Hand-over note: visit to a shopping-centre operator

They want a mobile advertising display robot: a self-driving indoor sign that patrols the malls among shoppers. They run the machines themselves and pay for every repair, so their own technician must be able to change the battery, a drive motor or an electronic unit in half an hour with hand tools, without taking the screen down.

- Volume: 200 a year.
- Display: one 55-inch transparent OLED in portrait, its picture visible from both sides. The panel is bought, 700 x 1222 x 2 mm, with driver boards on a film along one long edge.
- Doors are 800 mm wide and 2000 mm high. It must turn round within a 1.2 m aisle.
- Mass: 130 kg at most, so that two people can push a dead one.
- Speed 1 m/s; ramps of 1:12, including starting and parking on them.
- Emergency stop to ISO 13850, in reach from either side; at rest within 0.5 m on a level floor.
- A 50 N hand on the screen at 1.5 m height must not lift a wheel, nor move the picture's edge by more than 10 mm.
- Seven hours on a charge, driving half the time with the picture at indoor brightness; recharged overnight.
- It must use their existing docks: two level contacts, 129 and 154 mm above the floor, 43.2 V, 5 A. Where there is no dock, a plug. No live metal within reach.
- Indoors, 0 to 40 °C.

Money: factory cost of about 8,000 euros, and no more than 20,000 euros for all tooling.

We are a general equipment builder with machining, sheet-metal, welding, coating and electronics assembly in house, and regular suppliers of castings, mouldings, extrusions, formed plastics, glass, rubber, springs and printed parts.

The designer's answer:

**What the brief really loads**

The screen is tall and people will lean on it, so stability and stiffness count for more than payload. I design for 115 kg, or 1128 N. A 1:12 ramp pulls back with 1128 x 0.083 = 94 N, and rolling at 2 % adds 23 N. The worst hand is 50 N at 1.5 m, sideways.

**Which way the screen faces**

Set across the direction of travel, post and glass together measure 813 mm and miss an 800 mm door. Set along it, the screen faces both sides of the aisle, and the base needs only 644 mm over its deck.

A frame all round the glass would be stiffer, but it would spoil a transparent picture. One post at the stern holds the rear edge and hides the driver boards, and rails under the deck hold the foot. The other two edges stay bare.

**Turning in 1.2 m**

Two driven wheels on a middle axle, steered by their speed difference, turn the base about its centre. Its farthest corner then sweeps a radius of 518 mm, a circle of 1.04 m. With the axle 300 mm further back, the front corner would sweep 787 mm, and the aisle would be too narrow.

Four swivel casters, 85 mm in diameter, give the stance. They are fixed rigidly and the drive wheels are sprung. Sprung casters would let the screen sway at every touch.

**Drive and brakes**

Each wheel is a bought 165 mm hub motor, rated at 6 N m with an 18 N m peak. The ramp needs 117 N x 0.0825 m / 2 = 4.8 N m a wheel. At its rated 160 rpm the wheel runs at 1.38 m/s. A geared motor would add a gearbox to maintain for torque that I don't need.

A spring-applied 6 N m brake in each hub parks the robot: 12 / 0.0825 = 145 N against 94 N.

**Keeping the drive wheels on the floor**

Each motor hangs in a milled aluminium carrier on two 16 mm hardened rods. The tyre runs 55 mm outboard of the rods. With plain bushes 55.5 mm apart and friction of 0.2, about 0.4 of the wheel load would be lost as drag, so I use ball bushings.

Two springs give 75 N each. With the weight of motor and carrier, each tyre carries about 212 N, which leaves some 704 N on the casters. Climbing needs a grip of 117 / 424 = 0.28.

At the foot of a 1:12 ramp the wheel drops 13 mm; there are 14. The springs relax there, and leave about 212 − 2 x 4.3 x 13 = 100 N on each tyre. At the crest it wants 13 mm upward and has 10 before its rubber buffer.

**Against the 50 N hand**

With the casters swivelled inward, the tipping line lies about 165 mm from the middle. The far casters lift at 704 x 0.165 / 1.5 = 77 N. That needs no ballast, which the mass limit would hardly allow.

**Floor plate, top plate and post**

A 6 mm laser-cut steel floor plate takes threads directly and carries everything. Six aluminium uprights and two sheet-steel cheeks tie it to a 4 mm top plate. The post is screwed to the floor and clamped again 277 mm higher, between two brackets. If it took the whole hand load, the brackets would see 50 x 1.425 / 0.277 = 257 N.

The post is our own aluminium extrusion, 68 x 66 mm, with two closed chambers against twist. Chambers 1.7 m long can't be milled, and a die for so small a section is a cheap tool. A second extrusion closes the cable side.

**Glass that weighs little**

The panel is laminated between 4 mm and 3 mm toughened glass, so a hand meets only glass. Each millimetre of glass weighs 2.8 kg; two 6 mm sheets would add 14 kg and use up the mass allowance. Solid rubber on one side and squeezed sponge on the other grip the pane's edge in the post. Rubber-lined steel rails clamp its foot against steel collars, which limit the squeeze.

**A body without large moulds**

Large moulds for the body would not fit a 20,000 euro budget. The shell is 1.5 mm steel, laser-cut, rolled and welded, and so are the wall of the scanner slot and the rim. The nose is too shaped for that: it is vacuum-formed ABS over one raised tool, and its plastic lets the radio antenna work.

The deck is two 3 mm aluminium plates with hooks beneath. Smaller brackets and shelves are laser-cut and bent. Carriers, blocks and the stop buttons' boxes are milled, since 200 robots don't repay casting patterns and machining fixtures as well.

**Seeing people**

A 270 degree lidar hangs in a slot across the nose. The V-shaped wall behind it leaves about 264 degrees open. A depth camera looks ahead through a dark window, and two sonars watch the way back to the dock.

**Power, stop and charging**

The docks' 43.2 V suits twelve lithium iron phosphate cells at 3.6 V each: a 38.4 V, 25 Ah pack with 960 Wh. Diodes keep the stern contacts dead away from the dock. A full charge at 5 A takes about five hours.

A stop button sits on each side of the post, 750 mm above the floor. In the base's flanks the buttons would be only 222 mm up, where ISO 13850 wants at least 0.6 m. The post's chambers are too shallow for them, so each has a yellow aluminium box, no wider than the post. A safety relay first makes the motors brake, then removes torque and sets the brakes after 1 s. Cutting power at once would leave only the parking brakes to stop the robot. With grip of 0.65 the tyres give 0.65 x 424 / 115 = 2.4 m/s², so braking from 1.38 m/s takes 0.4 m at 115 kg.

**Cables**

Motor leads leave through the hollow shafts in a free bow that takes up the wheel travel. The heavy battery leads stay beside the battery, and most other runs meet in a slotted duct between two stacks of shelves. Display cables and the stop buttons' leads run down inside the post.

**Building and repairing it**

The base is built on trestles: casters and suspension first, then cradle, shelves and cheeks, nose, shell, top frame and post. It goes on its wheels before the display is lowered in. The stop buttons' boxes are screwed on once the post is closed. Battery and deck come last.

For service, two screws free a deck half, which slides 19 mm outboard and lifts off. With both halves off, the battery is unplugged on its right and unclamped on its left; it then slides left and lifts out through a window in the top plate; the shelves lift out the same way. With the base raised, a motor drops out below after four screws, once its lead is unplugged and its cable ties are cut.

**Check against the brief**

- Picture from both sides: the pane is clear, but from the left any text is mirrored, and the operator has to be asked whether pictures without text will do; brightness on that side is to be tested.
- Doors: met, 644 mm wide and 1775 mm high.
- Turning: met, 1.04 m circle.
- Mass: 115 kg by design, but my piece-by-piece estimate is 127 kg. Both are under 130; to be weighed.
- Pushing a dead one: missed with a flat battery. The key at the stern releases the brakes only while there is power; without it they hold with 145 N. A small reserve battery must then power the key's release and the safety relay; its size has to be worked out.
- Speed: met, 1.38 m/s at rated motor speed.
- Ramp: motor and brake torque are met. Grip at the foot, where the tyres are lightly loaded, is to be tested, and so is the crest, where the robot rides on its buffers and rocks slightly.
- Stopping distance: not shown. At 127 kg braking alone takes 0.44 m of the 0.5, which leaves relay and driver 0.04 s to respond. The driver must cap the speed at 1 m/s, where braking takes 0.23 m; to be tested on polished floors.
- Emergency stop: reach is met, with one button on each side, 750 mm above the floor and about 210 mm in from the base's flank. The stop circuit's performance level, at least c by ISO 13850, has to be worked out.
- Hand on the screen: the far pair of casters lifts at 77 N, but on an uneven floor one of them may lift sooner; to be tested. Movement at the top corner is estimated at 9 mm for a hand in mid-screen; to be tested. At the bare front edge the hand has twice the lever on the post, so over 10 mm is likely: that has to be calculated, and the post stiffened to suit.
- Running time: 960 / 130 W = 7.4 h on an estimated mean draw; to be tested. Seven hours take 95 % of a new pack, which leaves too little for ageing: the pack must grow or the draw fall. Non-stop driving at full brightness gives 5.6 h.
- Recharging and dock heights: met, and a keyed socket in the stern takes a plug where there is no dock. The contacts are dead away from the dock; while charging they carry 43.2 V, and the dock has to cover them. If their docks leave them bare, live metal is in reach and the stern needs a hood round them; to be checked on a dock.
- Temperature and half-hour repairs: to be tested. For a motor, a stand that lifts the base by over 100 mm with the screen on has yet to be designed.
- Cost: not costed. Sheet metal, extrusions and the single formed nose serve it, but quotes must show 8,000 euros a robot and 20,000 for all tooling before release.

Some weak spots remain. A hard shove of about 150 N can still overturn the robot. Casters and drive wheels must stand farther apart in a wider base; how far has to be worked out and tried with a push, within the 800 mm doors and the 1.2 m aisle with the bumper on. Each 10 mm of width adds about 0.7 kg of steel in floor and top plate, and the bumper, the reserve battery, a stiffer post and any bigger pack also draw on the last 3 kg of the mass limit, so other parts must get lighter. It has no bumper and no sensor for stairs, so the map must keep it away from them. It needs a soft contact bumper all round that stays clear of the docks and out of the lidar's view, and sensors that see a floor's edge from farther off than its longest measured stop, on polished floors and down ramps, both wired to the safety relay; its safe speed among people has to be tested. Some board plugs are alike and can be swapped, so leads must be checked before power goes on. Each plug must be keyed to its own socket; how to do that on the bought boards, whose sockets are fixed, has to be worked out.

I haven't yet put any of these changes into the model that follows. All of them hold up its release, except the hood if the docks turn out to cover the contacts.

design.py (build123d, millimetres) builds the pieces and their assembly, and ends with product, the parts list, where each made piece names the folder of its shop programs. Its other words: bodies: what moves as one, the first standing still; joins: how the copies of a body hold; joints: a tree, each at 0 in the pose drawn; stops: copies that meet at the end of a range; rolls: how it runs on the floor; springs: their two ends; cables: drawn only; order: each copy with the way it comes from, and how far; show: about six seconds of the product at work; along: threaded on before the wire is fixed; yearly: how many are made in a year; spec: the ratings, loads, sizes and flows of such a product; drives: what moves each axis. Part 1 of 3:

FILE: design.py
"""Mobile advertising display robot: a differential-drive base that carries a 55-inch transparent OLED on one post."""

import math
from functools import cache

from build123d import *


# x is forward, y is left, and the origin lies on the floor under the middle of the drive axle.
UP, DOWN, FORE, AFT, LEFT, RIGHT = (0, 0, 1), (0, 0, -1), (1, 0, 0), (-1, 0, 0), (0, 1, 0), (0, -1, 0)
SIDES = (1, -1)
BASED = (Align.CENTER, Align.CENTER, Align.MIN)
HUNG = (Align.CENTER, Align.CENTER, Align.MAX)
clear = {3: 3.4, 4: 4.5, 6: 6.6, 8: 9}  # ISO 273 medium clearance holes
sunk_head_d = 6.72  # ISO 10642 M3
washer_t = {4: 0.8, 6: 1.6, 8: 1.6}  # ISO 7089
lug_washer_t = 1.6  # DIN 7349 M4, which bridges the lugs' wide holes
clinch_nuts, standoff_d = {4: (5.4, 7.9, 2), 6: (8.7, 11, 4)}, 4.2  # shank, body and height of self-clinching nuts; a standoff's shank


def both(*points):
    """Each point on the left, then its twin on the right."""
    return [(x, side * y) for x, y in points for side in SIDES]


def corners(length, width, x=0, y=0):
    return [(x + a * length / 2, y + b * width / 2) for a in SIDES for b in SIDES]


# Plan of the base: a flat stern, round corners and a bowed front
height = 1775
rear_x, front_x, half_width = -448, 465, 320
corner_r, bow_r = 90, 1500
roll_flat = 3  # flat between two rolled radii
corner_y = half_width - corner_r
bow_angle = math.asin(corner_y / math.hypot(bow_r - corner_r, roll_flat)) - math.atan(roll_flat / (bow_r - corner_r))
rear_corner_x = rear_x + corner_r
front_corner_x = front_x - bow_r + (bow_r - corner_r) * math.cos(bow_angle) - roll_flat * math.sin(bow_angle)

# Levels
skirt_z, chin_z, plateau_z, roof_z = 63, 98, 156, 228
groove_z, rim_z, deck_z = 319.5, 346, 386.5
floor_z, floor_t, top_t = 69, 6, 4
floor_top, top_z = floor_z + floor_t, groove_z - top_t

# Shell and lidar slot
skin_t, sheet_t = 1.5, 2
seam_gap, weld_gap = 0.4, 0.2  # butt seams, welded and ground flush
slot_x, slot_tip_x, slot_angle, slot_entry_r, slot_tip_r = 77, 350, 50, 75, 25
roof_lap = 8
panel_hole_d = 22.3  # IEC 60947-5-1 panel hole for 22 mm devices
vent_y, vent_z, vent_l, vent_w, vent_pitch, vent_count = 98, 215, 72, 4, 9, 9
tray_y, tray_z, tray_w, tray_h, tray_depth, tray_pitch = 184, 195, 62, 210, 16, 40
tray_devices = ("Power switch", "Service socket", "Reset button", "Brake release key", "Charging socket")  # from the top
sonar_y, sonar_z = 120, 140  # they watch the way to the dock
lug_xs, stern_lug_y, lug_w, lug_leg, lug_hole = (-330, -180, 45), 100, 30, 24, 16
lug_y = half_width - skin_t
lug_screws = both(*[(x, lug_y - lug_hole) for x in lug_xs], (rear_x + skin_t + lug_hole, stern_lug_y))

# Nose
nose_z, nose_t, nose_r, nose_draft, nose_lap, nose_trim = 89, 3, 2, 3, 12, 6
nose_play, wall_over = 3, 2.5  # room for the formed nose inside the chin and under the slot's wall
tail_x, tail_y = 68, 284  # the flanks end inside the shell
prow_x, prow_half, prow_lean = 430, 100, 8
valley, pocket_mouth = (378, 191), (447, 222)
camera_z, window_l, window_h, window_lap = 134, 101, 26, 3
nose_posts, nose_post_d = both((236, 232), (385, 85)), 20
camera_x, camera_size, camera_holes, bracket_w, bracket_foot = 390, (25, 90, 25), 45, 64, 32
bracket_screws, bracket_z, camera_well = both((camera_x - 24, 20)), floor_z - sheet_t, (44, 98)
lidar_x, lidar_d, lidar_z, lidar_base = 403, 62, 161, (90, 70, 20)
lidar_cap = (52, 6)  # the stepped end under its window
lidar_holes, lidar_collar_d, lidar_plug_nose, lidar_plug = (64, 44), 20, (12, 10), (15, 36)  # its socket's collar ends flush with the roof
antenna_at = (345, 120)

# Lights, rim and deck
band_inset, ring_w = 14.5, 28
light_inset, light_t, light_wall, light_pad = 2, 25, 5, 14
light_x, front_light_y, rear_light_y = 295, 166, 166
led_t, led_w, led_hole_d = 2.5, 10, 10
deck_t, deck_over, deck_gap, deck_seam = 3, 2, 0.8, 1
hook_w, hook_flange, hook_bite, hook_side_play, hook_lift_play = 30, 20, 15, 3, 1  # a deck half slides inboard, and hooks under the top plate
deck_slide = hook_bite + 4
tab_y, tab_l, tab_leg, tab_screws, tab_drop = 125, 160, 26, 134, 16  # two screws through the rim's stern then lock it

# Post and display
post_x, post_l, post_w, post_wall, post_r, cap_t = -383, 68, 66, 3, 3, 3
post_web_x, post_ledge, post_ledge_x, post_shelf_t = -14, 5, 2, 3  # from the post's middle
post_rebate_x = post_web_x + post_wall  # the left wall runs on over the web, and the cover begins there
post_bolt_x, post_bolt_z, post_gap = -22.5, 352, 2
post_ports, port_d, port_boss, port_slit, port_thread = [(0, -24), (20, -24)], 5, 12, 2.5, 18  # two M6 screws draw the foot on to the floor plate
post_bracket_w, post_bracket_h, post_bracket_reach = 24, 46, 140
cover_z, cover_screw_x, cover_screw_zs = 370, -3.5, range(430, 1750, 215)
cap_spigot, cap_screw_drop = 14, 8
stop_x, stop_z, stop_box, stop_wall, stop_foot, stop_screw = 10, 750, (42, 46, 52), 3, 14, 30  # x from the post's middle, between its screw ports
stop_exit = (-14, 240)  # y and z, where the right button's lead leaves the post's front chamber
glass_t, panel_t, back_t, glass_r, rubber_t = 4, 2, 3, 4, 2  # cover glass, panel and back glass are laminated into one pane
pane_t = glass_t + panel_t + back_t
sponge_t, sponge_fitted, jaw_l = 4, 2.9, 16  # the cover's strip is squeezed by over a quarter
glass_x0, back_x0, glass_x1 = -387, -367, 396  # the cover glass runs further into the post, and carries the source boards there
glass_z0, glass_h = groove_z + rubber_t, 1446  # its top edge stays 4.5 under the post's cap
panel_w, panel_h = 700, 1222
panel_x1, panel_z1, film_t, panel_room = 380, 1762, 0.3, 1.5
panel_z0, panel_y = panel_z1 - panel_h, glass_t - pane_t / 2  # behind the cover glass, which faces the viewer on the right
jaw_y, cover_jaw_y, rail_jaw_y = pane_t / 2 + rubber_t, pane_t / 2 + sponge_fitted, pane_t / 2 + rubber_t * 7 / 8
source_l, source_w, source_t, source_x = 540, 18, 1, glass_x0 + 10
source_zs = [panel_z0 + k * panel_h / 4 for k in (1, 3)]
rail_x, rail_l, rail_t, rail_foot, rail_lip = 30, 740, 2.5, 42, 24
rail_bolt_xs, rail_bolt_z, glass_hole_d, collar_d, collar_wall = (-300, -100, 100, 300), 354, 16, 10, 1.5
rail_screw_xs, rail_screw_y = (-340, -204, -68, 68, 204, 340), 38
rail_screws = both(*[(rail_x + x, rail_screw_y) for x in rail_screw_xs])

# Frame
floor_inset, top_inset = 4, 4  # 2.5 clear of the rolled shell all round
uprights, upright_d, upright_l = both((-135, 268), (125, 215), (275, 62)), 22, top_z - floor_top
cheek_t, cheek_x, cheek_y, cheek_w, cheek_flange = 3, -372, 50, 95, 46
cheek_screws = both((post_x + post_bolt_x, 70), (post_x + post_bolt_x, 128))
cheek_z = (floor_top + top_z) / 2
fan_size, fan_t, fan_holes, fan_bore = 80, 25, 71.5, 76  # standard 80 mm fan frame
top_windows = [(-215, 151, 270, 198), (82, 108, 284, 116), (335, 138, 170, 116), (245, 244, 180, 64), (5, 250, 130, 56)]  # middle, length and width on the left
hook_spots = both(*[(x, top_windows[k][1] - top_windows[k][3] / 2) for k, x in ((0, -120), (2, 380), (3, 290), (4, 0))])  # on the windows' inboard edges
light_holes = both((-361, 60))

# Drive wheels and suspension
wheel_d, wheel_w, wheel_y, wheel_rim_d, wheel_screw_r = 165, 56, 241, 148, 68.5
axle_z = wheel_d / 2
wheel_well = (wheel_d + 9, wheel_w + 16)  # in the floor plate; a shelf spacer's thread lies just behind it
axle_d, axle_flats = 17, 14
droop, bump = 14, 10  # the foot of a 1:12 ramp takes 13 of the droop; on its buffer, a wheel props the heeling robot outside the casters
rod_x, rod_y, rod_d, rod_spigot_d, rod_play, rod_washer_t = 52, 186, 16, 12, 0.04, 3
block_t, block_l, spring_block_w, foot_reach, foot_bar, foot_notch = 12, 144, 36, 98, 18, 68
foot_screws = [(side * rod_x, y) for side in SIDES for y in (-34, -80)]  # from the rods' line, outboard positive
foot_dowels, foot_dowel = [(side * rod_x, -57) for side in SIDES], (6, 18)  # they set the wheel's toe
spring_block_screw_x = 25
carrier_l, carrier_w, carrier_h, boss_l, clamp_gap = 150, 40, 100, 56, 1
clamp_screws, axle_cap_t = corners(30, 20), 10
bush_d, bush_l, bush_floor, bush_play, rod_hole_d = 28, 37, 4, 0.5, 18  # LM16UU ball bushings, two to a rod
sleeve_d, sleeve_wall, seat_washer = 26.9, 2.3, (34, 19)
ring_t, ring_d, buffer_d, buffer_h, buffer_stud, bump_d = 6, 30, 20, 15, 18, 16
spring_d, spring_wire, spring_coils, spring_free, seat_d, seat_depth = 25, 3, 18, 117, 26, 3  # 4.3 N/mm and 75 N each as fitted: two thirds of the weight stay on the casters
foot_top = floor_top + block_t
carrier_z = foot_top + ring_t + droop
carrier_top = carrier_z + carrier_h
bush_bore, washer_seat_d = carrier_h - bush_floor, seat_washer[0] + 0.4
sleeve_l = bush_bore - seat_depth - 2 * bush_l - bush_play
boss_h = carrier_z - (axle_z - axle_flats / 2 + clamp_gap)
axle_slot = axle_flats - clamp_gap
spring_block_z = top_z - block_t
rod_l, rod_spigot_l = spring_block_z + seat_depth - foot_top, 8.5
spring_l = spring_block_z - carrier_top + seat_depth
bump_l = spring_block_z - carrier_top - bump - buffer_h

# Casters
caster_d, caster_w, caster_trail, caster_h, caster_plate, caster_holes, caster_plate_t = 85, 28, 22, 108, 66, 50, 3
casters = both((323, 223), (-304, 160))  # swivel axes
caster_well_d, bridge_span, bridge_w, bridge_r = 124, 132, 70, 8

# Charging contacts
contact_zs, contact_l, contact_h, contact_t = (129, 154), 120, 12, 3
contact_screws, contact_screw_l = 90, 16
contact_sleeve, sleeve_hole_d = (6, 3.2, 7), 6.5  # each screw clamps metal only: its brass sleeve is 0.1 longer than the block is thick under the strip
contact_washer, cone_washer = (9, 3.2, 0.8), (7, 3.2, 0.6)  # ISO 7093 and DIN 6796 M3
terminal_t, terminal_reach, terminal_barrel = 0.8, 8, (4.5, 3.1, 9)
contact_z = sum(contact_zs) / 2
contact_block, contact_seat, contact_window = (176, 60, 8), 1.1, (124, 44)  # it comes off from outside, with its leads
contact_face = contact_block[2] - contact_seat
sleeve_end = contact_face - contact_sleeve[2]
block_screws, block_sink = (154, 40), (9, 3)

# Battery and electronics
battery_x, battery_size = 82, (272, 106, 170)  # it slides out to the left, and lifts through the window there
battery_way, battery_socket = top_windows[1][1], (70, -battery_size[1] / 2, 270)
cradle_z, cradle_y, cradle_side_y, cradle_flange, cradle_spacer_l = 128, 160, 125, 24, 80
mat_t, mat_fitted, mat_size = 6, 4, (26, 16)  # sponge under each clamp and at each end, drawn free; its gap squeezes it by a third
cradle_half, cradle_top = battery_size[0] / 2 + mat_fitted, floor_top + cradle_spacer_l
cradle_posts = both((battery_x - cradle_half - 14, 70), (battery_x + cradle_half + 14, 105))
battery_z = cradle_z + sheet_t
clamp_xs, clamp_y, clamp_w, clamp_leg, clamp_hole = (-36, 200), battery_size[1] / 2, 30, 24, 15
battery_screws = both(*[(x, clamp_y + clamp_hole) for x in clamp_xs])
shelf_x, shelf_y, shelf_l, shelf_w, shelf_lip, shelf_gap = -177, 151, 184, 190, 14, 70  # a stack on each side, which lifts out through the window above it
shelf_holes = (168, 140)
shelf_posts = [spot for side in SIDES for spot in corners(*shelf_holes, shelf_x, side * shelf_y)]
shelf_zs = (floor_top + shelf_gap, floor_top + 2 * shelf_gap + sheet_t)
board_t, board_y, board_size, board_holes, standoff_l = 1.6, 113, (150, 100), (140, 90), 10
media_size, media_holes, timing_size, timing_holes = (146, 100), (136, 90), (146, 70), (136, 60)
duct_size, duct_lift, duct_slot, duct_pitch = (190, 60, 100), 100, 5, 10  # between the stacks; every socket is in line with one of its slots
duct_z, duct_posts = floor_top + duct_lift, [(shelf_x + end * 70, 0) for end in SIDES]
units = {  # where each stands, its case, and the pattern of its fixing holes
    "Display converter": ((shelf_x, 140, floor_top), (90, 74, 32), (102, 56)),
    "Logic converter": ((shelf_x, -140, floor_top), (90, 74, 32), (102, 56)),
    "Servo driver": ((106, -110, battery_z), (130, 96, 31), (142, 70)),
    "Contactor": ((-12, -138, battery_z), (44, 40, 48), (58, 0)),
    "Main fuse": ((-12, -100, battery_z), (54, 28, 28), (68, 0)),
    "Precharge resistor": ((4, -72, battery_z), (28, 16, 15), (36, 0)),
    "Power board": ((shelf_x, board_y, shelf_zs[1] + standoff_l), board_size, board_holes),
    "Controller board": ((shelf_x, -board_y, shelf_zs[1] + standoff_l), board_size, board_holes),
    "Navigation computer": ((shelf_x, -shelf_y, shelf_zs[0] + sheet_t), (130, 120, 45), (144, 100)),
    "Media board": ((shelf_x, board_y, shelf_zs[0] + standoff_l), media_size, media_holes),
    "Timing board": ((shelf_x, shelf_y + 52, shelf_zs[0] + standoff_l), timing_size, timing_holes),
    "Router": ((shelf_x + 10, shelf_y + 52, shelf_zs[1] + sheet_t), (100, 70, 22), (114, 50)),
    "Inertial sensor": ((shelf_x + 60, -shelf_y - 40, shelf_zs[1] + sheet_t), (30, 36, 16), (42, 0)),
    "Safety relay": ((shelf_x - 30, -shelf_y - 40, shelf_zs[1] + sheet_t), (96, 45, 114), (108, 0)),
}
ear_t, socket_l = 4, 8
clip_h, clip_size, clip_bore = 6, 14, 8  # a clipped cable runs so high over its wall
bundle_h, bundle_size, bundle_bore = 9, 26, 14  # likewise a tied bundle
floor_units = ("Display converter", "Logic converter")
cradle_units = ("Servo driver", "Contactor", "Main fuse", "Precharge resistor")  # on the cradle's right wing, under the right window
shelf_units = ("Navigation computer", "Router", "Inertial sensor", "Safety relay")
shelf_boards = (("Media board", "Timing board"), ("Power board", "Controller board"))


def on_top(z, spots):
    return {name: ((x, y, z), UP) for name, (x, y) in spots.items()}


sockets = {  # on each unit: the foot of the socket, and the way that it faces
    "Servo driver": {"left motor": ((10, -48, 18), RIGHT), "right motor": ((-10, -48, 18), RIGHT),
                     **on_top(31, {"plus": (-50, -32), "minus": (-10, -32), "return": (-50, -8), "brakes": (-50, 16), "CAN": (-30, 32), "pack CAN": (10, 32)})},
    "Display converter": {"in": ((0, -37, 15), RIGHT), "out": ((30, -37, 15), RIGHT), "relay": ((-20, -37, 15), RIGHT)},
    "Logic converter": {"in": ((20, 37, 15), LEFT), "out": ((-20, 37, 15), LEFT)},
    "Contactor": on_top(48, {"in": (-12, -10), "out": (12, -10), "coil": (0, 12)}),
    "Main fuse": on_top(28, {"in": (20, 0), "out": (-20, 0), "tap": (0, 0)}),
    "Precharge resistor": on_top(15, {"in": (-7, 0), "out": (7, 0)}),
    "Navigation computer": {name: ((x, 60, 21), LEFT) for name, x in {"12 V": -50, "serial": -30, "LAN": -10, "gyro": 10, "camera": 30, "lidar": 50}.items()},
    "Media board": on_top(board_t, {"12 V": (-10, -40), "speaker": (-30, -40), "LAN": (50, -40), "video": (40, 40), "touch": (-50, -40), "service": (20, 40)}),
    "Timing board": on_top(board_t, {"24 V": (-60, 10), "video": (40, -20), "lower source": (-40, -20), "upper source": (-20, -20)}),
    "Router": on_top(22, {"12 V": (-40, -20), "navigation": (20, -20), "media": (-10, -20), "antenna": (40, -20)}),
    "Inertial sensor": on_top(16, {"USB": (0, 0)}),
    "Safety relay": {"controller": ((-30, 22.5, 37), LEFT),
                     **{name: ((x, 22.5, 51), LEFT) for name, x in {"left stop": -40, "24 V": -20, "brakes": 0, "right stop": 20}.items()}},
    "Power board": on_top(board_t, {"pack": (-40, -40), "key": (-20, -40), "logic": (0, -40), "drives": (30, -40), "link": (50, -40), "brakes": (60, -8),
                                    "dock": (-40, 40), "socket": (-20, 40), "switch": (10, 40), "display": (40, 40)}),
    "Controller board": on_top(board_t, {"12 V": (-40, -40), "navigation": (-20, -40), "media": (0, -40), "router": (20, -40), "right lights": (40, -40),
                                         "left lights": (60, -28), "fan": (60, -12), "right sonar": (60, 6), "left sonar": (60, 22),
                                         "link": (50, 40), "CAN": (20, 40), "serial": (0, 40), "coil": (-50, 40), "stern": (-60, 22), "safety": (-60, 0)}),
}


def fixings(*names):
    """The fixing holes of these units, in the plan of the base."""
    return [spot for name in names for spot in dict.fromkeys(corners(*units[name][2], *units[name][0][:2]))]


def on_both_sides(points):
    """Points of the left suspension (from the rods' line), then those of the right one, which is the same unit turned round."""
    return [(side * x, side * (rod_y + y)) for side in SIDES for x, y in points]


def facing(at, way):
    """A place whose z points that way; on a wall, its x lies level."""
    return Plane(origin=at, x_dir=FORE if way[2] else Vector(UP).cross(Vector(way)), z_dir=way).location


# ---------------------------------------------------------------- Outlines and sections

def outline(inset=0):
    """The plan of the base, so far inside the shell's face."""
    r, bow = corner_r - inset, bow_r - inset
    with BuildSketch() as plan:
        with BuildLine():
            rear = CenterArc((rear_corner_x, corner_y), r, 90, 90)
            front = CenterArc((front_corner_x, corner_y), r, math.degrees(bow_angle), 90 - math.degrees(bow_angle))
            Line(front @ 1, rear @ 0)
            bow_end = (front_x - bow_r + bow * math.cos(bow_angle), bow * math.sin(bow_angle))
            Line(bow_end, front @ 0)
            mirror(about=Plane.XZ)
            ThreePointArc((bow_end[0], -bow_end[1]), (front_x - inset, 0), bow_end)
            Line((rear_x + inset, -corner_y), rear @ 1)
        make_face()
    return plan.sketch


def hoop(inset, seam=None):
    """The section of a strip that is rolled to the plan and closed by a seam, in the stern unless it is given."""
    with BuildSketch() as section:
        add(outline(inset))
        add(outline(inset + skin_t), mode=Mode.SUBTRACT)
        with Locations(seam or Pos(rear_x + inset, 0)):
            Rectangle(4 * skin_t, seam_gap, mode=Mode.SUBTRACT)
    return section.sketch


def bent(points, t, r, plane):
    """The section of a sheet whose middle runs through the points, with the inside radius r."""
    with BuildSketch(plane) as section:
        with BuildLine():
            FilletPolyline(*points, radius=r + t / 2)
        trace(line_width=t)
    return section.sketch


def slot_line(back=0):
    """The corners of the slot's back wall from the left flank to the tip, so far behind its face."""
    turn = math.radians(slot_angle)
    flank = (slot_x + roll_flat + (slot_entry_r - back) * math.tan(turn / 2), half_width - back)
    return [flank, (slot_tip_x - back, flank[1] - (slot_tip_x - back - flank[0]) * math.tan(turn))]


def behind_slot(back):
    """The plan of all that lies more than so far behind the slot's back wall."""
    flank, tip = slot_line(back)
    with BuildSketch() as plan:
        Polygon((rear_x, flank[1]), (rear_x, -flank[1]), (flank[0], -flank[1]), (tip[0], -tip[1]), tip, flank, align=None)
        fillet([v for v in plan.vertices() if abs(v.X - flank[0]) < 0.01], slot_entry_r - back)
        fillet([v for v in plan.vertices() if abs(v.X - tip[0]) < 0.01], slot_tip_r - back)
    return plan.sketch


def light_zone(end, pad=0):
    """What a left corner light covers, at the front (1) or the rear (-1), less pad at each end."""
    y = (front_light_y if end > 0 else rear_light_y) + pad
    with BuildSketch() as zone:
        with Locations((end * (light_x + pad + half_width / 2), y + half_width / 2)):
            Rectangle(half_width, half_width)
    return zone.sketch


def light_screws(end):
    inset, y = (light_inset + band_inset) / 2, (front_light_y if end > 0 else rear_light_y) + light_pad / 2
    x = front_x - bow_r + math.sqrt((bow_r - inset) ** 2 - y ** 2) if end > 0 else rear_x + inset
    return [(end * (light_x + light_pad / 2), half_width - inset), (x, y)]


all_light_screws = both(*light_screws(1), *light_screws(-1))
led_holes = both((light_x + 25, half_width - band_inset), (-light_x - 25, half_width - band_inset))
led_z = groove_z + light_t / 2
deck_screw_ys = [side * (tab_y + end * tab_screws / 2) for side in SIDES for end in SIDES]
prow_normal = (math.cos(math.radians(prow_lean)), 0, math.sin(math.radians(prow_lean)))
window_at = Vector(prow_x - (camera_z - chin_z) * math.tan(math.radians(prow_lean)), 0, camera_z)


# ---------------------------------------------------------------- Shell

def make_shell():
    """One rolled strip; the lidar slot parts its front into a brow and a chin, whose ends are welded on the left flank."""
    stern = Plane.YZ.offset(rear_x)
    with BuildPart() as shell:
        extrude(hoop(0, Pos(slot_x + seam_gap / 2, half_width) * Rot(0, 0, 90)), groove_z - skirt_z, dir=UP)
        with Locations((slot_x, 0, chin_z - skirt_z)):
            Box(front_x, 3 * half_width, roof_z - chin_z, align=(Align.MIN, Align.CENTER, Align.MIN), mode=Mode.SUBTRACT)
        with BuildSketch(stern):  # vents, switch bay, sonars and the contacts' window
            with Locations(*[(side * vent_y, vent_z - skirt_z) for side in SIDES]):
                with GridLocations(0, vent_pitch, 1, vent_count):
                    SlotOverall(vent_l, vent_w)
            with Locations((tray_y, tray_z - skirt_z)):
                RectangleRounded(tray_w - 6, tray_h - 6, 5)
            with Locations(*[(side * sonar_y, sonar_z - skirt_z) for side in SIDES]):
                Circle(panel_hole_d / 2)
            with Locations((0, contact_z - skirt_z)):
                RectangleRounded(*contact_window, 4.5)
                with Locations(*corners(*block_screws)):
                    Circle(clinch_nuts[4][0] / 2)
        extrude(amount=skin_t, mode=Mode.SUBTRACT)
    return shell.part


def make_slot_wall():
    """The blunt V behind the lidar. Its lower edge rides clear over the nose's flanks and plateau."""
    turn, over = math.radians(slot_angle), wall_over
    start = Vector(slot_x + roll_flat, half_width - slot_entry_r, 0)  # axis of the entry radius
    along = Vector(math.cos(turn), -math.sin(turn), 0)
    rise = lambda a: (slot_entry_r * math.sin(a - turn), slot_entry_r - (slot_entry_r - skin_t) * math.cos(a) + over / 2)
    top = plateau_z - chin_z + over
    crest = ((top - rise(turn)[1]) / math.sin(turn), top)
    with BuildPart() as wall:
        with BuildSketch():
            add(behind_slot(0))
            add(behind_slot(skin_t), mode=Mode.SUBTRACT)
            split(bisect_by=Plane.YZ.offset(slot_x + weld_gap))
            split(bisect_by=Plane.XZ, keep=Keep.BOTTOM)
        extrude(amount=roof_z - chin_z - weld_gap)
        with BuildSketch(Plane(start, x_dir=along, z_dir=along.cross(Vector(UP)))):
            with BuildLine():
                foot = (-slot_entry_r, rise(0)[1])
                ThreePointArc(rise(0), rise(turn / 2), rise(turn))
                Polyline(rise(turn), crest, (2 * half_width, top), (2 * half_width, -1), (foot[0], -1), foot, rise(0))
            make_face()
        extrude(amount=half_width, both=True, mode=Mode.SUBTRACT)
        mirror(about=Plane.XZ)
    return wall.part


def make_slot_roof():
    with BuildPart() as roof:
        with BuildSketch() as plan:
            add(outline(skin_t + weld_gap))
            add(behind_slot(roof_lap), mode=Mode.SUBTRACT)
            split(bisect_by=Plane.YZ.offset(slot_x))
            with Locations((lidar_x, 0)):  # the lidar's socket and screws
                Circle(lidar_collar_d / 2 + 0.5, mode=Mode.SUBTRACT)
                with Locations(*corners(*lidar_holes)):
                    Circle(clear[4] / 2, mode=Mode.SUBTRACT)
        extrude(amount=sheet_t)
    return roof.part


def make_shell_lug():
    """Spot-welded inside the shell; its foot lies on the floor plate"""
    with BuildPart() as lug:
        extrude(bent([(-sheet_t / 2, lug_leg), (-sheet_t / 2, sheet_t / 2), (-lug_leg, sheet_t / 2)], sheet_t, sheet_t, Plane.YZ), lug_w / 2, both=True)
        with Locations((0, -lug_hole, sheet_t)):
            Hole(3, sheet_t)
    return lug.part


def make_switch_tray():
    """A pan welded behind the stern's window, so that nothing stands proud of the shell"""
    t, r = skin_t, skin_t
    with BuildPart() as tray:
        for span, width, plane in ((tray_w, tray_h, Plane.XZ), (tray_h, tray_w, Plane.YZ)):
            edge = span / 2 + t / 2
            extrude(bent([(-edge, tray_depth), (-edge, -t / 2), (edge, -t / 2), (edge, tray_depth)], t, r, plane), width / 2 - r - t, both=True)
        with GridLocations(0, tray_pitch, 1, len(tray_devices)):
            Hole(panel_hole_d / 2, t)
    return tray.part


def make_contact_block():
    """Lies on the stern, and insulates the charging contacts from the shell."""
    length, width, t = contact_block
    with BuildPart() as block:
        with BuildSketch():
            RectangleRounded(length, width, 6)
        extrude(amount=t)
        with BuildSketch(Plane.XY.offset(t)):
            with Locations(*[(0, z - contact_z) for z in contact_zs]):
                SlotOverall(contact_l + 0.6, contact_h + 0.6)
        extrude(amount=-contact_seat, mode=Mode.SUBTRACT)
        with Locations(*[(*spot, t) for spot in corners(*block_screws)]):
            CounterBoreHole(clear[4] / 2, block_sink[0] / 2, block_sink[1])
        with Locations(*corners(contact_screws, contact_zs[1] - contact_zs[0])):
            Hole(sleeve_hole_d / 2)
    return block.part


def make_charging_contact():
    with BuildPart() as contact:
        with BuildSketch():
            SlotOverall(contact_l, contact_h)
        extrude(amount=contact_t)
        with Locations(*[(side * contact_screws / 2, 0, contact_t) for side in SIDES]):
            CounterSinkHole(clear[3] / 2, sunk_head_d / 2, counter_sink_angle=90)  # ISO 10642 M3
    return contact.part


# ---------------------------------------------------------------- Nose

def shifted(points, distances):
    """A run of corners with each of its edges moved so far to its left."""
    lines = []
    for a, b, distance in zip(points, points[1:], distances):
        way = (Vector(b) - Vector(a)).normalized()
        lines.append((Vector(a) + Vector(-way.Y, way.X) * distance, way, (Vector(b) - Vector(a)).length))
    meets = [p + u * ((q - p).cross(v).Z / u.cross(v).Z) for (p, u, _), (q, v, _) in zip(lines, lines[1:])]
    return [(p.X, p.Y) for p in (lines[0][0], *meets, lines[-1][0] + lines[-1][1] * lines[-1][2])]


def pocket_plan(z, wall):
    """The pockets beside the camera prow and the step in front of it, at the height z."""
    beyond = Vector(valley) + (Vector(pocket_mouth) - Vector(valley)) * 1.6
    left = [(prow_x, prow_half), valley, (beyond.X, beyond.Y)]
    prow, cheek = [wall / math.cos(a) + (z - chin_z) * math.tan(a) for a in map(math.radians, (prow_lean, nose_draft))]
    with BuildSketch(Plane.XY.offset(z - nose_z)) as plan:
        Polygon(*shifted([(x, -y) for x, y in left[::-1]] + left, (cheek, prow, prow, prow, cheek))[::-1], align=None)
    return plan.sketch


def bay_plan(z, wall):
    """The room behind the nose at the height z; the nose runs on under the slot's wall by nose_lap."""
    flank, tip = slot_line(nose_lap)
    knee = (flank[0] + (flank[1] - tail_y) / math.tan(math.radians(slot_angle)), tail_y)
    left = [tip, knee, (tail_x, tail_y), (tail_x, 2 * half_width)]
    edge = shifted([(x, -y) for x, y in left[::-1]] + left, [-wall + (plateau_z - z) * math.tan(math.radians(nose_draft))] * 7)
    with BuildSketch(Plane.XY.offset(z - nose_z)) as plan:
        Polygon((2 * rear_x, edge[0][1]), *edge, (2 * rear_x, edge[-1][1]), align=None)
    return plan.sketch


@cache
def nose_core():
    """The nose's sharp-edged shape, one wall and one edge radius inside its face; it runs on below the trim line."""
    wall, below = nose_t + nose_r, nose_trim
    lean = math.tan(math.radians(nose_draft))
    skirt = skin_t + nose_play + wall - below * lean
    knee = (skin_t + wall * (1 - math.sqrt(2)) + chin_z - nose_z) / (1 - lean)  # where the skirt meets the 45 degree flank
    top = plateau_z - nose_z - wall
    with BuildPart() as body:
        extrude(Pos(0, 0, -below) * outline(skirt), knee + below, dir=UP, taper=nose_draft)
        extrude(body.faces().sort_by(Axis.Z)[-1], top - knee, taper=45)
        with Locations((valley[0] - 20, 0, -below)):
            Box(prow_x - valley[0] + 25, 2 * valley[1] - 10, top + below, align=(Align.MIN, Align.CENTER, Align.MIN))
        loft([pocket_plan(chin_z - wall, wall), pocket_plan(plateau_z + 5, wall)], ruled=True, mode=Mode.SUBTRACT)
        loft([bay_plan(nose_z - below - 1, wall), bay_plan(plateau_z + 5, wall)], ruled=True, mode=Mode.SUBTRACT)
    return body.part


def nose_room():
    """The room inside the nose, which is its forming tool."""
    with BuildPart() as room:
        add(nose_core())
        offset(amount=nose_r, kind=Kind.ARC)
    return room.part


def make_nose():
    """Vacuum-formed over a raised tool: plateau, sloping flanks and the camera prow between two pockets."""
    with BuildPart() as nose:
        add(nose_core())
        offset(amount=nose_r + nose_t, kind=Kind.ARC)
        add(nose_room(), mode=Mode.SUBTRACT)
        split(bisect_by=Plane.XY)
        with BuildSketch(Plane(window_at - Vector(0, 0, nose_z), x_dir=LEFT, z_dir=prow_normal)):
            SlotOverall(window_l, window_h)
        extrude(amount=2 * nose_t, both=True, mode=Mode.SUBTRACT)
    return nose.part


def make_camera_window():
    """Smoked acrylic that passes infrared, cemented behind the prow's opening."""
    with BuildPart() as window:
        with BuildSketch():
            SlotOverall(window_l + 4 * window_lap, window_h + 2 * window_lap)
        extrude(amount=-sheet_t)
    return window.part


nose_post_l, insert_d, insert_hole = plateau_z - nose_t - floor_top, 5, 12


def make_nose_post():
    """Cemented under the plateau, with a brass insert in its foot"""
    with BuildPart() as post:
        Cylinder(nose_post_d / 2, nose_post_l, align=BASED)
        chamfer(post.edges().filter_by(GeomType.CIRCLE), 0.5)
        Cylinder(insert_d / 2, insert_hole, align=BASED, mode=Mode.SUBTRACT)
    return post.part


def make_camera_bracket():
    """Screwed under the floor plate, it comes out downward with the camera; its wide holes let it be aimed"""
    t, lens = sheet_t, camera_z - bracket_z
    with BuildPart() as bracket:
        extrude(bent([(-t / 2, lens + 10), (-t / 2, t / 2), (-bracket_foot, t / 2)], t, t, Plane.XZ), bracket_w / 2, both=True)
        with Locations(*[(x - camera_x, y, t) for x, y in bracket_screws]):
            Hole(2.5, t)
        with Locations(*[facing((0, side * camera_holes / 2, lens), FORE) for side in SIDES]):
            Hole(clear[3] / 2, t)
    return bracket.part


# ---------------------------------------------------------------- Top frame, lights and deck

def make_top_plate():
    """Ties the uprights, springs and post together; its margin is the floor of the light groove."""
    with BuildPart() as plate:
        with BuildSketch():
            add(outline(top_inset))
            for x, y, length, width in top_windows:  # service windows
                with Locations(*both((x, y))):
                    RectangleRounded(length, width, 12, mode=Mode.SUBTRACT)
            with Locations((post_x, 0)):
                RectangleRounded(post_l + 2 * post_gap, post_w + 2 * post_gap, post_r + post_gap, mode=Mode.SUBTRACT)
            for d, spots in ((clear[6] + 0.4, uprights + cheek_screws + on_both_sides([(side * spring_block_screw_x, 0) for side in SIDES])),
                             (21, on_both_sides([(side * rod_x, 0) for side in SIDES])), (13, on_both_sides([(0, 0)])),
                             (led_hole_d, light_holes), (4, rail_screws), (3, all_light_screws)):
                with Locations(*spots):
                    Circle(d / 2, mode=Mode.SUBTRACT)
        extrude(amount=top_t)
    return plate.part


def make_groove_band():
    with BuildPart() as band:
        extrude(hoop(band_inset), rim_z - groove_z, dir=UP)
        with Locations(*[facing((x, y, led_z - groove_z), (0, math.copysign(1, y), 0)) for x, y in led_holes]):  # for the lights' leads
            Hole(led_hole_d / 2, skin_t)
    return band.part


def make_rim_ring():
    """The roof of the light groove."""
    with BuildPart() as ring:
        with BuildSketch():
            add(outline(skin_t + weld_gap))
            add(outline(ring_w), mode=Mode.SUBTRACT)
            with Locations(*all_light_screws):
                Circle(3.5, mode=Mode.SUBTRACT)
        extrude(amount=sheet_t)
    return ring.part


def make_rim():
    with BuildPart() as rim:
        extrude(hoop(0), deck_z - rim_z, dir=UP)
        with BuildSketch(Plane.YZ.offset(rear_x)):  # for the deck's screws
            with Locations(*[(y, deck_z - rim_z - tab_drop) for y in deck_screw_ys]):
                Circle(2.5)
        extrude(amount=skin_t, mode=Mode.SUBTRACT)
    return rim.part


def light_diffuser(end):
    """A bar of opal acrylic, hollowed behind for its LED strip. Turned over, it serves on the right."""
    with BuildSketch() as hollow:
        add(outline(light_inset + light_wall))
        add(light_zone(end, light_pad), mode=Mode.INTERSECT)
    with BuildPart() as diffuser:
        with BuildSketch():
            add(outline(light_inset))
            add(outline(band_inset - 0.5), mode=Mode.SUBTRACT)
            add(light_zone(end), mode=Mode.INTERSECT)
            add(hollow.sketch, mode=Mode.SUBTRACT)
            with Locations(*light_screws(end)):
                Circle(2, mode=Mode.SUBTRACT)
        extrude(amount=light_t / 2, both=True)
    return diffuser.part


def make_front_diffuser():
    return light_diffuser(1)


def make_rear_diffuser():
    return light_diffuser(-1)


def make_led_strip(end):
    with BuildPart() as strip:
        with BuildSketch():
            add(outline(band_inset - led_t))
            add(outline(band_inset), mode=Mode.SUBTRACT)
            add(light_zone(end, light_pad + 3), mode=Mode.INTERSECT)
        extrude(amount=led_w / 2, both=True)
    return strip.part


def make_deck_half():
    """The left half; turned over, it is the right one."""
    slit_end = glass_x1 + 2
    with BuildPart() as deck:
        with BuildSketch():
            add(outline(-deck_over))
            split(bisect_by=Plane.XZ.offset(-deck_seam / 2), keep=Keep.BOTTOM)
            with Locations((post_x, 0)):
                RectangleRounded(post_l + 2 * deck_gap, post_w + 2 * deck_gap, post_r, mode=Mode.SUBTRACT)
            with Locations(((post_x + slit_end) / 2, 0)):
                RectangleRounded(slit_end - post_x, pane_t + 4, 1, mode=Mode.SUBTRACT)
        extrude(amount=deck_t / 2, both=True)
    return deck.part


def make_deck_hook():
    """Welded under the deck, it reaches through a window of the top plate and under its inboard edge; y is outboard"""
    t, tongue = sheet_t, top_z - hook_lift_play - sheet_t / 2 - deck_z
    with BuildPart() as hook:
        extrude(bent([(hook_flange, -t / 2), (t / 2, -t / 2), (t / 2, tongue), (-hook_side_play - hook_bite, tongue)], t, t, Plane.YZ), hook_w / 2, both=True)
    return hook.part


def make_deck_tab():
    """Welded under the deck, it lies inside the rim's stern and takes the two screws"""
    t = sheet_t
    with BuildPart() as tab:
        extrude(bent([(tab_leg, -t / 2), (t / 2, -t / 2), (t / 2, -tab_leg)], t, t, Plane.XZ), tab_l / 2, both=True)
        with Locations(*[facing((t, end * tab_screws / 2, -tab_drop), FORE) for end in SIDES]):
            Hole(clinch_nuts[4][0] / 2, t)
    return tab.part


# ---------------------------------------------------------------- Post and display

post_h, cover_h = height - cap_t - floor_top, height - cap_t - cover_z
post_void = (post_web_x + post_l / 2 - post_wall, post_w - 2 * post_wall)  # the rear chamber
post_void_x = post_web_x - post_void[0] / 2


def post_section():
    """Two closed chambers, two screw ports for the foot, and a rebate on the left for the glass, the source boards and their cables."""
    front, side, w = post_l / 2, post_w / 2, post_wall
    web = post_rebate_x
    with BuildSketch() as section:
        Polygon((-front, -side), (front, -side), (front, -jaw_y), (web, -jaw_y), (web, side - w - post_ledge),
                (post_ledge_x, side - w - post_ledge), (post_ledge_x, side - w), (web, side - w), (web, side), (-front, side), align=None)
        fillet([v for v in section.vertices() if abs(v.X) == front and abs(v.Y) == side], post_r)
        with Locations((post_void_x, 0)):
            RectangleRounded(*post_void, 1, mode=Mode.SUBTRACT)
        with Locations((web, w - side)):
            RectangleRounded(front - w - web, side - w - jaw_y - post_shelf_t, 1, align=Align.MIN, mode=Mode.SUBTRACT)
        with Locations(*post_ports):
            Circle(port_boss / 2)
            Rectangle(port_boss, port_boss / 2 + w / 2, align=(Align.CENTER, Align.MAX))
            Circle(port_d / 2, mode=Mode.SUBTRACT)
            Rectangle(port_slit, port_boss / 2, align=(Align.CENTER, Align.MIN), mode=Mode.SUBTRACT)
    return section.sketch


def make_post():
    with BuildPart() as post:
        extrude(post_section(), post_h, dir=UP)
        with Locations(*[facing((*port, 0), DOWN) for port in post_ports]):
            Hole(3, port_thread)
        with Locations(facing((post_bolt_x, post_w / 2, post_bolt_z - floor_top), LEFT)):
            Hole(clear[8] / 2, post_w)
        with Locations(*[facing((cover_screw_x, post_w / 2 - post_wall, z - floor_top), LEFT) for z in cover_screw_zs]):
            Hole(1.5, post_ledge)
        with Locations(facing((stop_x, -post_w / 2, stop_z - floor_top), RIGHT)):  # the right stop box and its lead
            Hole(led_hole_d / 2, post_wall)
            with Locations(*[(0, end * stop_screw) for end in SIDES]):
                Hole(1.5, post_wall)
        with Locations(facing((post_l / 2, stop_exit[0], stop_exit[1] - floor_top), FORE)):
            Hole(led_hole_d / 2, post_wall)
        with Locations(facing((post_void_x, post_w / 2, post_h - cap_screw_drop), LEFT)):
            CounterSinkHole(clear[3] / 2, sunk_head_d / 2, post_wall, 90)
    return post.part


def make_post_bracket():
    """Clamps the post over the top plate, by a bolt tightened to 18 N m. Its wide holes let the post be set plumb, and parallel to the glass"""
    t, side = floor_t, post_w / 2
    with BuildPart() as bracket:
        extrude(bent([(post_bracket_reach - side, t / 2), (t / 2, t / 2), (t / 2, post_bracket_h)], t, bridge_r, Plane.YZ), post_bracket_w / 2, both=True)
        with BuildSketch():
            with Locations(*[(0, y - side) for _, y in cheek_screws if y > 0]):
                SlotOverall(7 + 2 * post_gap, 7, rotation=90)
        extrude(amount=t, mode=Mode.SUBTRACT)
        with Locations(facing((0, t, post_bolt_z - groove_z), LEFT)):
            Hole(5, t)
    return bracket.part


def cover_section():
    front, side, w = post_l / 2, post_w / 2, post_wall
    back, jaw = post_rebate_x + 0.3, front - jaw_l
    with BuildSketch() as section:
        Polygon((back, side - w), (front - w, side - w), (front - w, cover_jaw_y + w), (jaw, cover_jaw_y + w), (jaw, cover_jaw_y), (front, cover_jaw_y), (front, side), (back, side), align=None)
        fillet([v for v in section.vertices() if v.X == front and v.Y == side], post_r)
    return section.sketch


def make_post_cover():
    """Closes the rebate; its sponge strip bears on the back glass, and keeps the pane's edge on the post's solid rubber."""
    with BuildPart() as cover:
        extrude(cover_section(), cover_h, dir=UP)
        with Locations(facing((stop_x, post_w / 2, stop_z - cover_z), LEFT)):  # the left stop box and its lead
            Hole(led_hole_d / 2, post_wall)
            with Locations(*[(0, end * stop_screw) for end in SIDES]):
                Hole(1.5, post_wall)
        with Locations(*[facing((cover_screw_x, post_w / 2, z - cover_z), LEFT) for z in cover_screw_zs]):
            CounterSinkHole(clear[3] / 2, sunk_head_d / 2, post_wall, 90)
    return cover.part


def make_stop_box():
    """Holds a stop button beside the post, whose chambers are too shallow for it; its open back lies on the post or the cover"""
    width, tall, deep = stop_box
    with BuildPart() as box:
        with BuildSketch():
            RectangleRounded(width, tall, 4)
        extrude(amount=deep)
        fillet(box.edges().group_by(Axis.Z)[-1], 2)
        with BuildSketch():
            RectangleRounded(width, tall + 2 * stop_foot, 4)
        extrude(amount=stop_wall)
        with BuildSketch():
            RectangleRounded(width - 2 * stop_wall, tall - 2 * stop_wall, 6)
        extrude(amount=deep - stop_wall, mode=Mode.SUBTRACT)
        with Locations((0, 0, deep)):
            Hole(panel_hole_d / 2, stop_wall)
        with Locations(*[(0, end * stop_screw, stop_wall) for end in SIDES]):
            Hole(clear[3] / 2, stop_wall)
    return box.part


cap_plug, cap_notch, cap_thread = (post_void[0] - 0.6, post_void[1] - 0.6), pane_t + 4, 8


def make_post_cap():
    with BuildPart() as cap:
        with BuildSketch():
            RectangleRounded(post_l, post_w, post_r)
            with Locations((post_l / 2, 0)):
                RectangleRounded(2 * (jaw_l + 2), cap_notch, 4.5, mode=Mode.SUBTRACT)
        extrude(amount=cap_t)
        with BuildSketch():  # plugs into the post's rear chamber
            with Locations((post_void_x, 0)):
                RectangleRounded(*cap_plug, 2)
        extrude(amount=-cap_spigot)
        with Locations(facing((post_void_x, cap_plug[1] / 2, -cap_screw_drop), LEFT)):
            Hole(1.5, cap_thread)
            Hole(1.25, cap_thread + 3)
    return cap.part


def ply(x0, t):
    """One layer of the pane, from its lower front corner on its right face."""
    with BuildPart() as layer:
        with BuildSketch() as sheet:
            Rectangle(glass_x1 - x0, glass_h, align=Align.MIN)
            fillet(sheet.vertices(), glass_r)
            with Locations(*[(glass_x1 - rail_x - x, rail_bolt_z - glass_z0) for x in rail_bolt_xs]):  # drilled before tempering
                Circle(glass_hole_d / 2, mode=Mode.SUBTRACT)
        extrude(amount=t)
    return layer.part


def make_cover_glass():
    return ply(glass_x0, glass_t)


def make_back_glass():
    """Stiffens the pane, and covers the panel and its film from the left."""
    return ply(back_x0, back_t)


def make_interlayer():
    """A soft frame between the glasses, round the panel and over its film; the thin bonds on the panel's faces are left out"""
    with BuildPart() as interlayer:
        add(ply(back_x0, panel_t))
        with Locations((glass_x1 - panel_x1 - panel_room, panel_z0 - glass_z0 - panel_room)):
            Box(panel_w + 2 * panel_room, panel_h + 2 * panel_room, panel_t, align=Align.MIN, mode=Mode.SUBTRACT)
            Box(glass_x1 - back_x0, panel_h + 2 * panel_room, film_t, align=Align.MIN, mode=Mode.SUBTRACT)
    return interlayer.part


def make_oled_panel():
    """The panel, and the black film on which its leads run between the glasses into the post; seen from behind, from its lower front corner."""
    with BuildPart() as panel:
        Box(panel_w, panel_h, panel_t, align=Align.MIN)
        Box(panel_x1 - source_x - source_w / 2, panel_h, film_t, align=Align.MIN)
    return panel.part


def make_source_board():
    """Comes on the panel's film, and is taped to the same glass, so that the bonds bear no movement"""
    with BuildPart() as board:
        Box(source_w, source_l, source_t, align=BASED)
        with Locations((0, 40 - source_l / 2, source_t)):
            Box(14, 6, 2.5, align=BASED)
    return board.part


def make_glass_rail():
    """One of two channels that clamp the glass's foot and carry the deck's inner edges"""
    t, tall = rail_t, deck_z - groove_z
    with BuildPart() as rail:
        extrude(bent([(rail_foot, t / 2), (t / 2, t / 2), (t / 2, tall - t / 2), (rail_lip, tall - t / 2)], t, t, Plane.YZ), rail_l / 2, both=True)
        with BuildSketch():
            with Locations(*[(x, rail_screw_y - rail_jaw_y) for x in rail_screw_xs]):
                SlotOverall(8, 4.8, rotation=90)
        extrude(amount=t, mode=Mode.SUBTRACT)
        with Locations(*[facing((x, t, rail_bolt_z - groove_z), LEFT) for x in rail_bolt_xs]):
            Hole(3.5, t)
    return rail.part


def make_rail_rubber():
    with BuildPart() as rubber:
        with BuildSketch():
            Rectangle(rail_l - 10, 2 * (deck_z - 2 * rail_t - rail_bolt_z))
            with Locations(*[(x, 0) for x in rail_bolt_xs]):
                Circle(collar_d / 2 + 1, mode=Mode.SUBTRACT)
        extrude(amount=rubber_t / 2, both=True)
    return rubber.part


def make_rail_collar():
    """The rail bolt is tightened on it, which squeezes the rubbers by an eighth"""
    return tube(collar_d, collar_d - 2 * collar_wall, 2 * rail_jaw_y)


def edge_rubber(length, t):
    with BuildPart() as rubber:
        Box(jaw_l - 1, length, t, align=BASED)
    return rubber.part


def make_cover_rubber():
    return edge_rubber(cover_h - 2, sponge_t)


def make_panel_rubber():
    return edge_rubber(cover_h - 2, rubber_t)


def make_setting_strip():
    """The glass stands on it"""
    with BuildPart() as strip:
        Box(rail_l, pane_t + 2, rubber_t, align=BASED)
    return strip.part


# ---------------------------------------------------------------- Chassis

rod_spots = on_both_sides([(side * rod_x, 0) for side in SIDES])
dowel_hole_d, port_screws = foot_dowel[0] + 0.1, [(post_x + x, y) for x, y in post_ports]


def make_floor_plate():
    with BuildPart() as plate:
        with BuildSketch():
            add(outline(floor_inset))
            with Locations(*both((0, wheel_y))):
                RectangleRounded(*wheel_well, 8, mode=Mode.SUBTRACT)
            with Locations(*both((0, rod_y - 15))):  # the axle clamps and motor leads sink into these
                RectangleRounded(boss_l + 8, 122, 8, mode=Mode.SUBTRACT)
            with Locations((camera_x + 8, 0)):
                RectangleRounded(*camera_well, 4, mode=Mode.SUBTRACT)
            with Locations(*on_both_sides(foot_dowels[1:])):
                SlotOverall(dowel_hole_d + 3, dowel_hole_d + 0.1, mode=Mode.SUBTRACT)
            for d, spots in ((caster_well_d, casters), (21, rod_spots), (clear[6] + 0.4, uprights + cheek_screws + port_screws), (5.5, nose_posts),
                             (dowel_hole_d, on_both_sides(foot_dowels[:1])), (6, on_both_sides(foot_screws) + cradle_posts),
                             (4, lug_screws + shelf_posts + duct_posts + bracket_screws + fixings(*floor_units))):
                with Locations(*spots):
                    Circle(d / 2, mode=Mode.SUBTRACT)
        extrude(amount=floor_t)
    return plate.part


def make_caster_bridge():
    leg, top = (bridge_span + floor_t) / 2, caster_h - floor_top + floor_t / 2
    with BuildPart() as bridge:
        extrude(bent([(-leg, 0), (-leg, top), (leg, top), (leg, 0)], floor_t, bridge_r, Plane.YZ), bridge_w / 2, both=True)
        with Locations(*corners(caster_holes, caster_holes)):
            Hole(3)
    return bridge.part


def make_post_cheek():
    """Braces the top plate on the floor beside the post, and carries the fan or the speaker. Turned over, it serves on the right."""
    t, half = cheek_t, upright_l / 2
    with BuildPart() as cheek:
        flanges = [(-cheek_flange, half - t / 2), (-t / 2, half - t / 2), (-t / 2, t / 2 - half), (-cheek_flange, t / 2 - half)]
        extrude(bent(flanges, t, t, Plane.XZ), cheek_w, dir=LEFT)
        with Locations(*[(x - cheek_x, y - cheek_y) for x, y in cheek_screws if y > 0]):
            Hole(clinch_nuts[6][0] / 2)
        with Locations(facing((0, vent_y - cheek_y, 0), FORE)):
            Hole(fan_bore / 2, t)
            with Locations(*corners(fan_holes, fan_holes)):
                Hole(2, t)
    return cheek.part


pillar_thread, pillar_drill = 20, 25


def pillar(d, length):
    with BuildPart() as bar:
        Cylinder(d / 2, length, align=BASED)
        chamfer(bar.edges().filter_by(GeomType.CIRCLE), 0.5)
        with Locations(facing((0, 0, length), UP), facing((0, 0, 0), DOWN)):
            Hole(3, pillar_thread)
            Hole(2.5, pillar_drill)
    return bar.part


def make_upright():
    return pillar(upright_d, upright_l)

def make_battery_cradle():
    """A seat that hangs between two flanges; the pack slides across it."""
    t, side, top = sheet_t, cradle_half + sheet_t / 2, cradle_top - cradle_z + sheet_t / 2
    with BuildPart() as cradle:
        hat = [(-cradle_half - cradle_flange, top), (-side, top), (-side, t / 2), (side, t / 2), (side, top), (cradle_half + cradle_flange, top)]
        extrude(bent(hat, t, t, Plane.XZ), cradle_side_y, both=True)
        with BuildSketch():
            RectangleRounded(2 * (cradle_half - 2 * t), 2 * cradle_y, 4)
        extrude(amount=t)
        with Locations(*[(x - battery_x, y) for x, y in cradle_posts]):
            Hole(3.5)
        with Locations(*[(x - battery_x, y) for x, y in battery_screws + fixings(*cradle_units)]):
            Hole(clinch_nuts[4][0] / 2)
    return cradle.part


def make_battery_clamp():
    """Stands beside the pack and hooks over it; y is outboard."""
    t, top = sheet_t, battery_size[2] + mat_fitted + sheet_t / 2
    with BuildPart() as clamp:
        extrude(bent([(clamp_leg, t / 2), (t / 2, t / 2), (t / 2, top), (t - clamp_leg, top)], t, t, Plane.YZ), clamp_w / 2, both=True)
        with Locations((0, clamp_hole, t)):
            Hole(2.5, t)
    return clamp.part


def make_battery_mat():
    with BuildPart() as mat:
        Box(*mat_size, mat_t, align=BASED)
    return mat.part


def shelf(standoffs, nuts=()):
    t, edge = sheet_t, (shelf_w - sheet_t) / 2
    with BuildPart() as part:
        extrude(bent([(-edge, t - shelf_lip), (-edge, t / 2), (edge, t / 2), (edge, t - shelf_lip)], t, t, Plane.YZ), shelf_l / 2, both=True)
        for d, spots in ((clear[4], corners(*shelf_holes)), (standoff_d, standoffs), (clinch_nuts[4][0], nuts)):
            for spot in spots:
                with Locations((*spot, t)):
                    Hole(d / 2, t)
    return part.part


def make_lower_shelf():
    """Takes the media and timing boards on the left, and the navigation computer on the right."""
    return shelf([(x - shelf_x, y - shelf_y) for x, y in fixings(*shelf_boards[0])], corners(*units["Navigation computer"][2]))


def make_upper_shelf():
    """Takes the power board and the router on the left; turned round, the controller, the inertial sensor and the safety relay on the right."""
    return shelf(corners(*board_holes, 0, board_y - shelf_y),
                 [(side * (x - shelf_x), side * y - shelf_y) for side, name in zip((1, -1, -1), shelf_units[1:]) for x, y in fixings(name)])


def bare_board(name):
    _, size, holes = units[name]
    with BuildPart() as board:
        with BuildSketch():
            RectangleRounded(*size, 3)
            with Locations(*corners(*holes)):
                Circle(1.6, mode=Mode.SUBTRACT)
        extrude(amount=board_t)
    return board.part


def make_power_board():
    return bare_board("Power board")


def make_controller_board():
    return bare_board("Controller board")


# ---------------------------------------------------------------- Suspension (y is outboard)

def make_foot_block():
    """Joins the rods' lower ends, round the axle clamp and the motor's lead."""
    with BuildPart() as block:
        with BuildSketch() as plan:
            with Locations((0, spring_block_w / 2)):
                Rectangle(block_l, foot_reach + spring_block_w / 2, align=(Align.CENTER, Align.MAX))
            with Locations((0, foot_bar - foot_reach)):
                Rectangle(foot_notch, foot_reach, align=(Align.CENTER, Align.MIN), mode=Mode.SUBTRACT)
            fillet(plan.vertices(), 7)
        extrude(amount=block_t)
        with Locations(*[(side * rod_x, 0, block_t) for side in SIDES]):
            CounterSinkHole(rod_spigot_d / 2, rod_spigot_d / 2 + 0.5, counter_sink_angle=90)
        with Locations(*foot_screws):
            Hole(clear[6] / 2)
        with Locations(*[(*spot, block_t) for spot in foot_dowels]):
            CounterSinkHole(foot_dowel[0] / 2, foot_dowel[0] / 2 + 0.5, counter_sink_angle=90)
    return block.part


def make_spring_block():
    """Joins the rods' upper ends and seats the springs, under the top plate."""
    with BuildPart() as block:
        with BuildSketch():
            RectangleRounded(block_l, spring_block_w, 7)
        extrude(amount=block_t)
        with Locations(*[facing((side * rod_x, 0, 0), DOWN) for side in SIDES]):
            Hole(seat_d / 2, seat_depth)
            with Locations((0, 0, -seat_depth)):
                CounterSinkHole(rod_spigot_d / 2, rod_spigot_d / 2 + 0.5, counter_sink_angle=90)
        with Locations(*[(side * spring_block_screw_x, 0) for side in SIDES]):
            Hole(3)
        Hole(clear[6] / 2)
    return block.part


clamp_thread, clamp_drill = 15, 20


def make_wheel_carrier():
    """Runs on the rods in four ball bushings, which lie between the floor of their bore and the spring's washer; the motor's shaft lies in the slot of its boss."""
    with BuildPart() as carrier:
        Box(carrier_l, carrier_w, carrier_h, align=BASED)
        Box(boss_l, carrier_w, boss_h, align=HUNG)
        with Locations((0, 0, -boss_h)):
            Box(axle_d + 0.2, carrier_w, axle_slot, align=BASED, mode=Mode.SUBTRACT)
        with Locations(*[(side * rod_x, 0, carrier_h) for side in SIDES]):
            Hole(washer_seat_d / 2, seat_depth)
            Hole(rod_hole_d / 2, carrier_h)
            with Locations((0, 0, -seat_depth)):
                CounterSinkHole(bush_d / 2, bush_d / 2 + 0.5, bush_bore - seat_depth, 90)
        with Locations(*[facing((x, y, -boss_h), DOWN) for x, y in clamp_screws]):
            Hole(3, clamp_thread)
            Hole(2.5, clamp_drill)
    return carrier.part


def make_axle_cap():
    """Bridges the shaft's lower flat. Its four screws are tightened to 8 N m."""
    with BuildPart() as cap:
        with BuildSketch():
            RectangleRounded(boss_l, carrier_w, 4)
            with Locations(*clamp_screws):
                Circle(clear[6] / 2, mode=Mode.SUBTRACT)
        extrude(amount=-axle_cap_t)
    return cap.part


def make_guide_rod():
    """Ground shaft with a spigot and an M6 thread at each end."""
    with BuildPart() as rod:
        with Locations((0, 0, -rod_spigot_l)):
            Cylinder((rod_spigot_d - rod_play) / 2, rod_l + 2 * rod_spigot_l, align=BASED)
        Cylinder(rod_d / 2, rod_l, align=BASED)
        rims = [e for e in rod.edges().filter_by(GeomType.CIRCLE) if e.radius > rod_spigot_d / 2 or not 0 <= round(e.center().Z, 3) <= rod_l]
        chamfer(rims, 0.5)
        with Locations(facing((0, 0, rod_l + rod_spigot_l), UP), facing((0, 0, -rod_spigot_l), DOWN)):
            Hole(3, pillar_thread)
            Hole(2.5, pillar_drill)
    return rod.part


def make_bump_post():
    return pillar(bump_d, bump_l)


def tube(outside, bore, length):
    with BuildPart() as part:
        Cylinder(outside / 2, length, align=BASED)
        Hole(bore / 2)
    return part.part


def make_suspension_spring():
    """The room that the coil takes as fitted"""
    return tube(spring_d, spring_d - 2 * spring_wire, spring_l)


def make_rebound_ring():
    return tube(ring_d, rod_d + 0.4, ring_t)


def make_guide_bush():
    """Its bore is drawn clear of the rod, for the balls that roll on it"""
    return tube(bush_d, rod_d + 0.06, bush_l)


def make_bush_sleeve():
    return tube(sleeve_d, sleeve_d - 2 * sleeve_wall, sleeve_l)


def make_buffer():
    with BuildPart() as buffer:
        Cylinder(buffer_d / 2, buffer_h, align=HUNG)
        fillet(buffer.edges().sort_by(Axis.Z)[0], 3)
        Cylinder(3, buffer_stud, align=BASED)
    return buffer.part


# ---------------------------------------------------------------- Hub motor, one bought unit; z is outboard

shaft_end, shaft_shoulder = rod_y - carrier_w / 2 - 2 - wheel_y, rod_y + carrier_w / 2 - wheel_y
stator_r, yoke_r, stack, air_gap, magnet_t, slots, poles = 59.3, 40, 22, 0.7, 3, 27, 30
drum_r, cover_face, cover_seat = stator_r + air_gap + magnet_t, wheel_w / 2 - 2, wheel_w / 2 - 8
hub_bearing, hub_bearing_zs = (17, 35, 10), (-31, 13)  # 6003-2RS
stack_z, brake_r, disc_z, disc_t, disc_gap = 4, 44, -24.3, 3, 0.2  # the brake lies between the laminations and the inner wall


def turned(points):
    with BuildPart() as part:
        with BuildSketch(Plane.XZ):
            Polygon(*points, align=None)
        revolve(axis=Axis.Z)
    return part.part


def make_hub_stator():
    """Hollow shaft with two flats, spider and toothed laminations."""
    inner, outer = hub_bearing_zs[0] + hub_bearing[2], hub_bearing_zs[1]
    low, web, high = stack_z - stack / 2, stack_z, stack_z + stack / 2
    with BuildPart() as stator:
        add(turned([(4.5, shaft_end), (axle_d / 2, shaft_end), (axle_d / 2, inner), (11, inner), (11, web - 2), (yoke_r - 7, web - 2), (yoke_r - 7, low), (stator_r, low),
                    (stator_r, high), (yoke_r - 7, high), (yoke_r - 7, web + 2), (11, web + 2), (11, outer), (axle_d / 2, outer), (axle_d / 2, outer + 10), (0, outer + 10), (0, -6), (4.5, -6)]))
        with BuildSketch(Plane.XY.offset(stack_z)):
            with PolarLocations((yoke_r + stator_r) / 2 + 1, slots):
                Rectangle(stator_r - yoke_r + 2, 5)
        extrude(amount=stack / 2, both=True, mode=Mode.SUBTRACT)
        with Locations(*[(0, side * (axle_flats + axle_d) / 2, shaft_end) for side in SIDES]):
            Box(axle_d, axle_d, shaft_shoulder - shaft_end, align=BASED, mode=Mode.SUBTRACT)
    return stator.part


def make_hub_winding():
    with BuildPart() as winding:
        for z in (stack / 2, -stack / 2 - 6):
            with Locations((0, 0, z)):
                add(tube(2 * stator_r - 6, 2 * yoke_r + 2, 6))
        with PolarLocations((yoke_r + stator_r) / 2 - 1, slots):
            Box(stator_r - yoke_r - 6, 4.6, stack)
    return winding.part


def make_hub_encoder():
    with BuildPart() as encoder:
        add(tube(60, 22, 1.6))
        with PolarLocations(24, 3):
            Box(6, 8, 5, align=BASED)
    return encoder.part
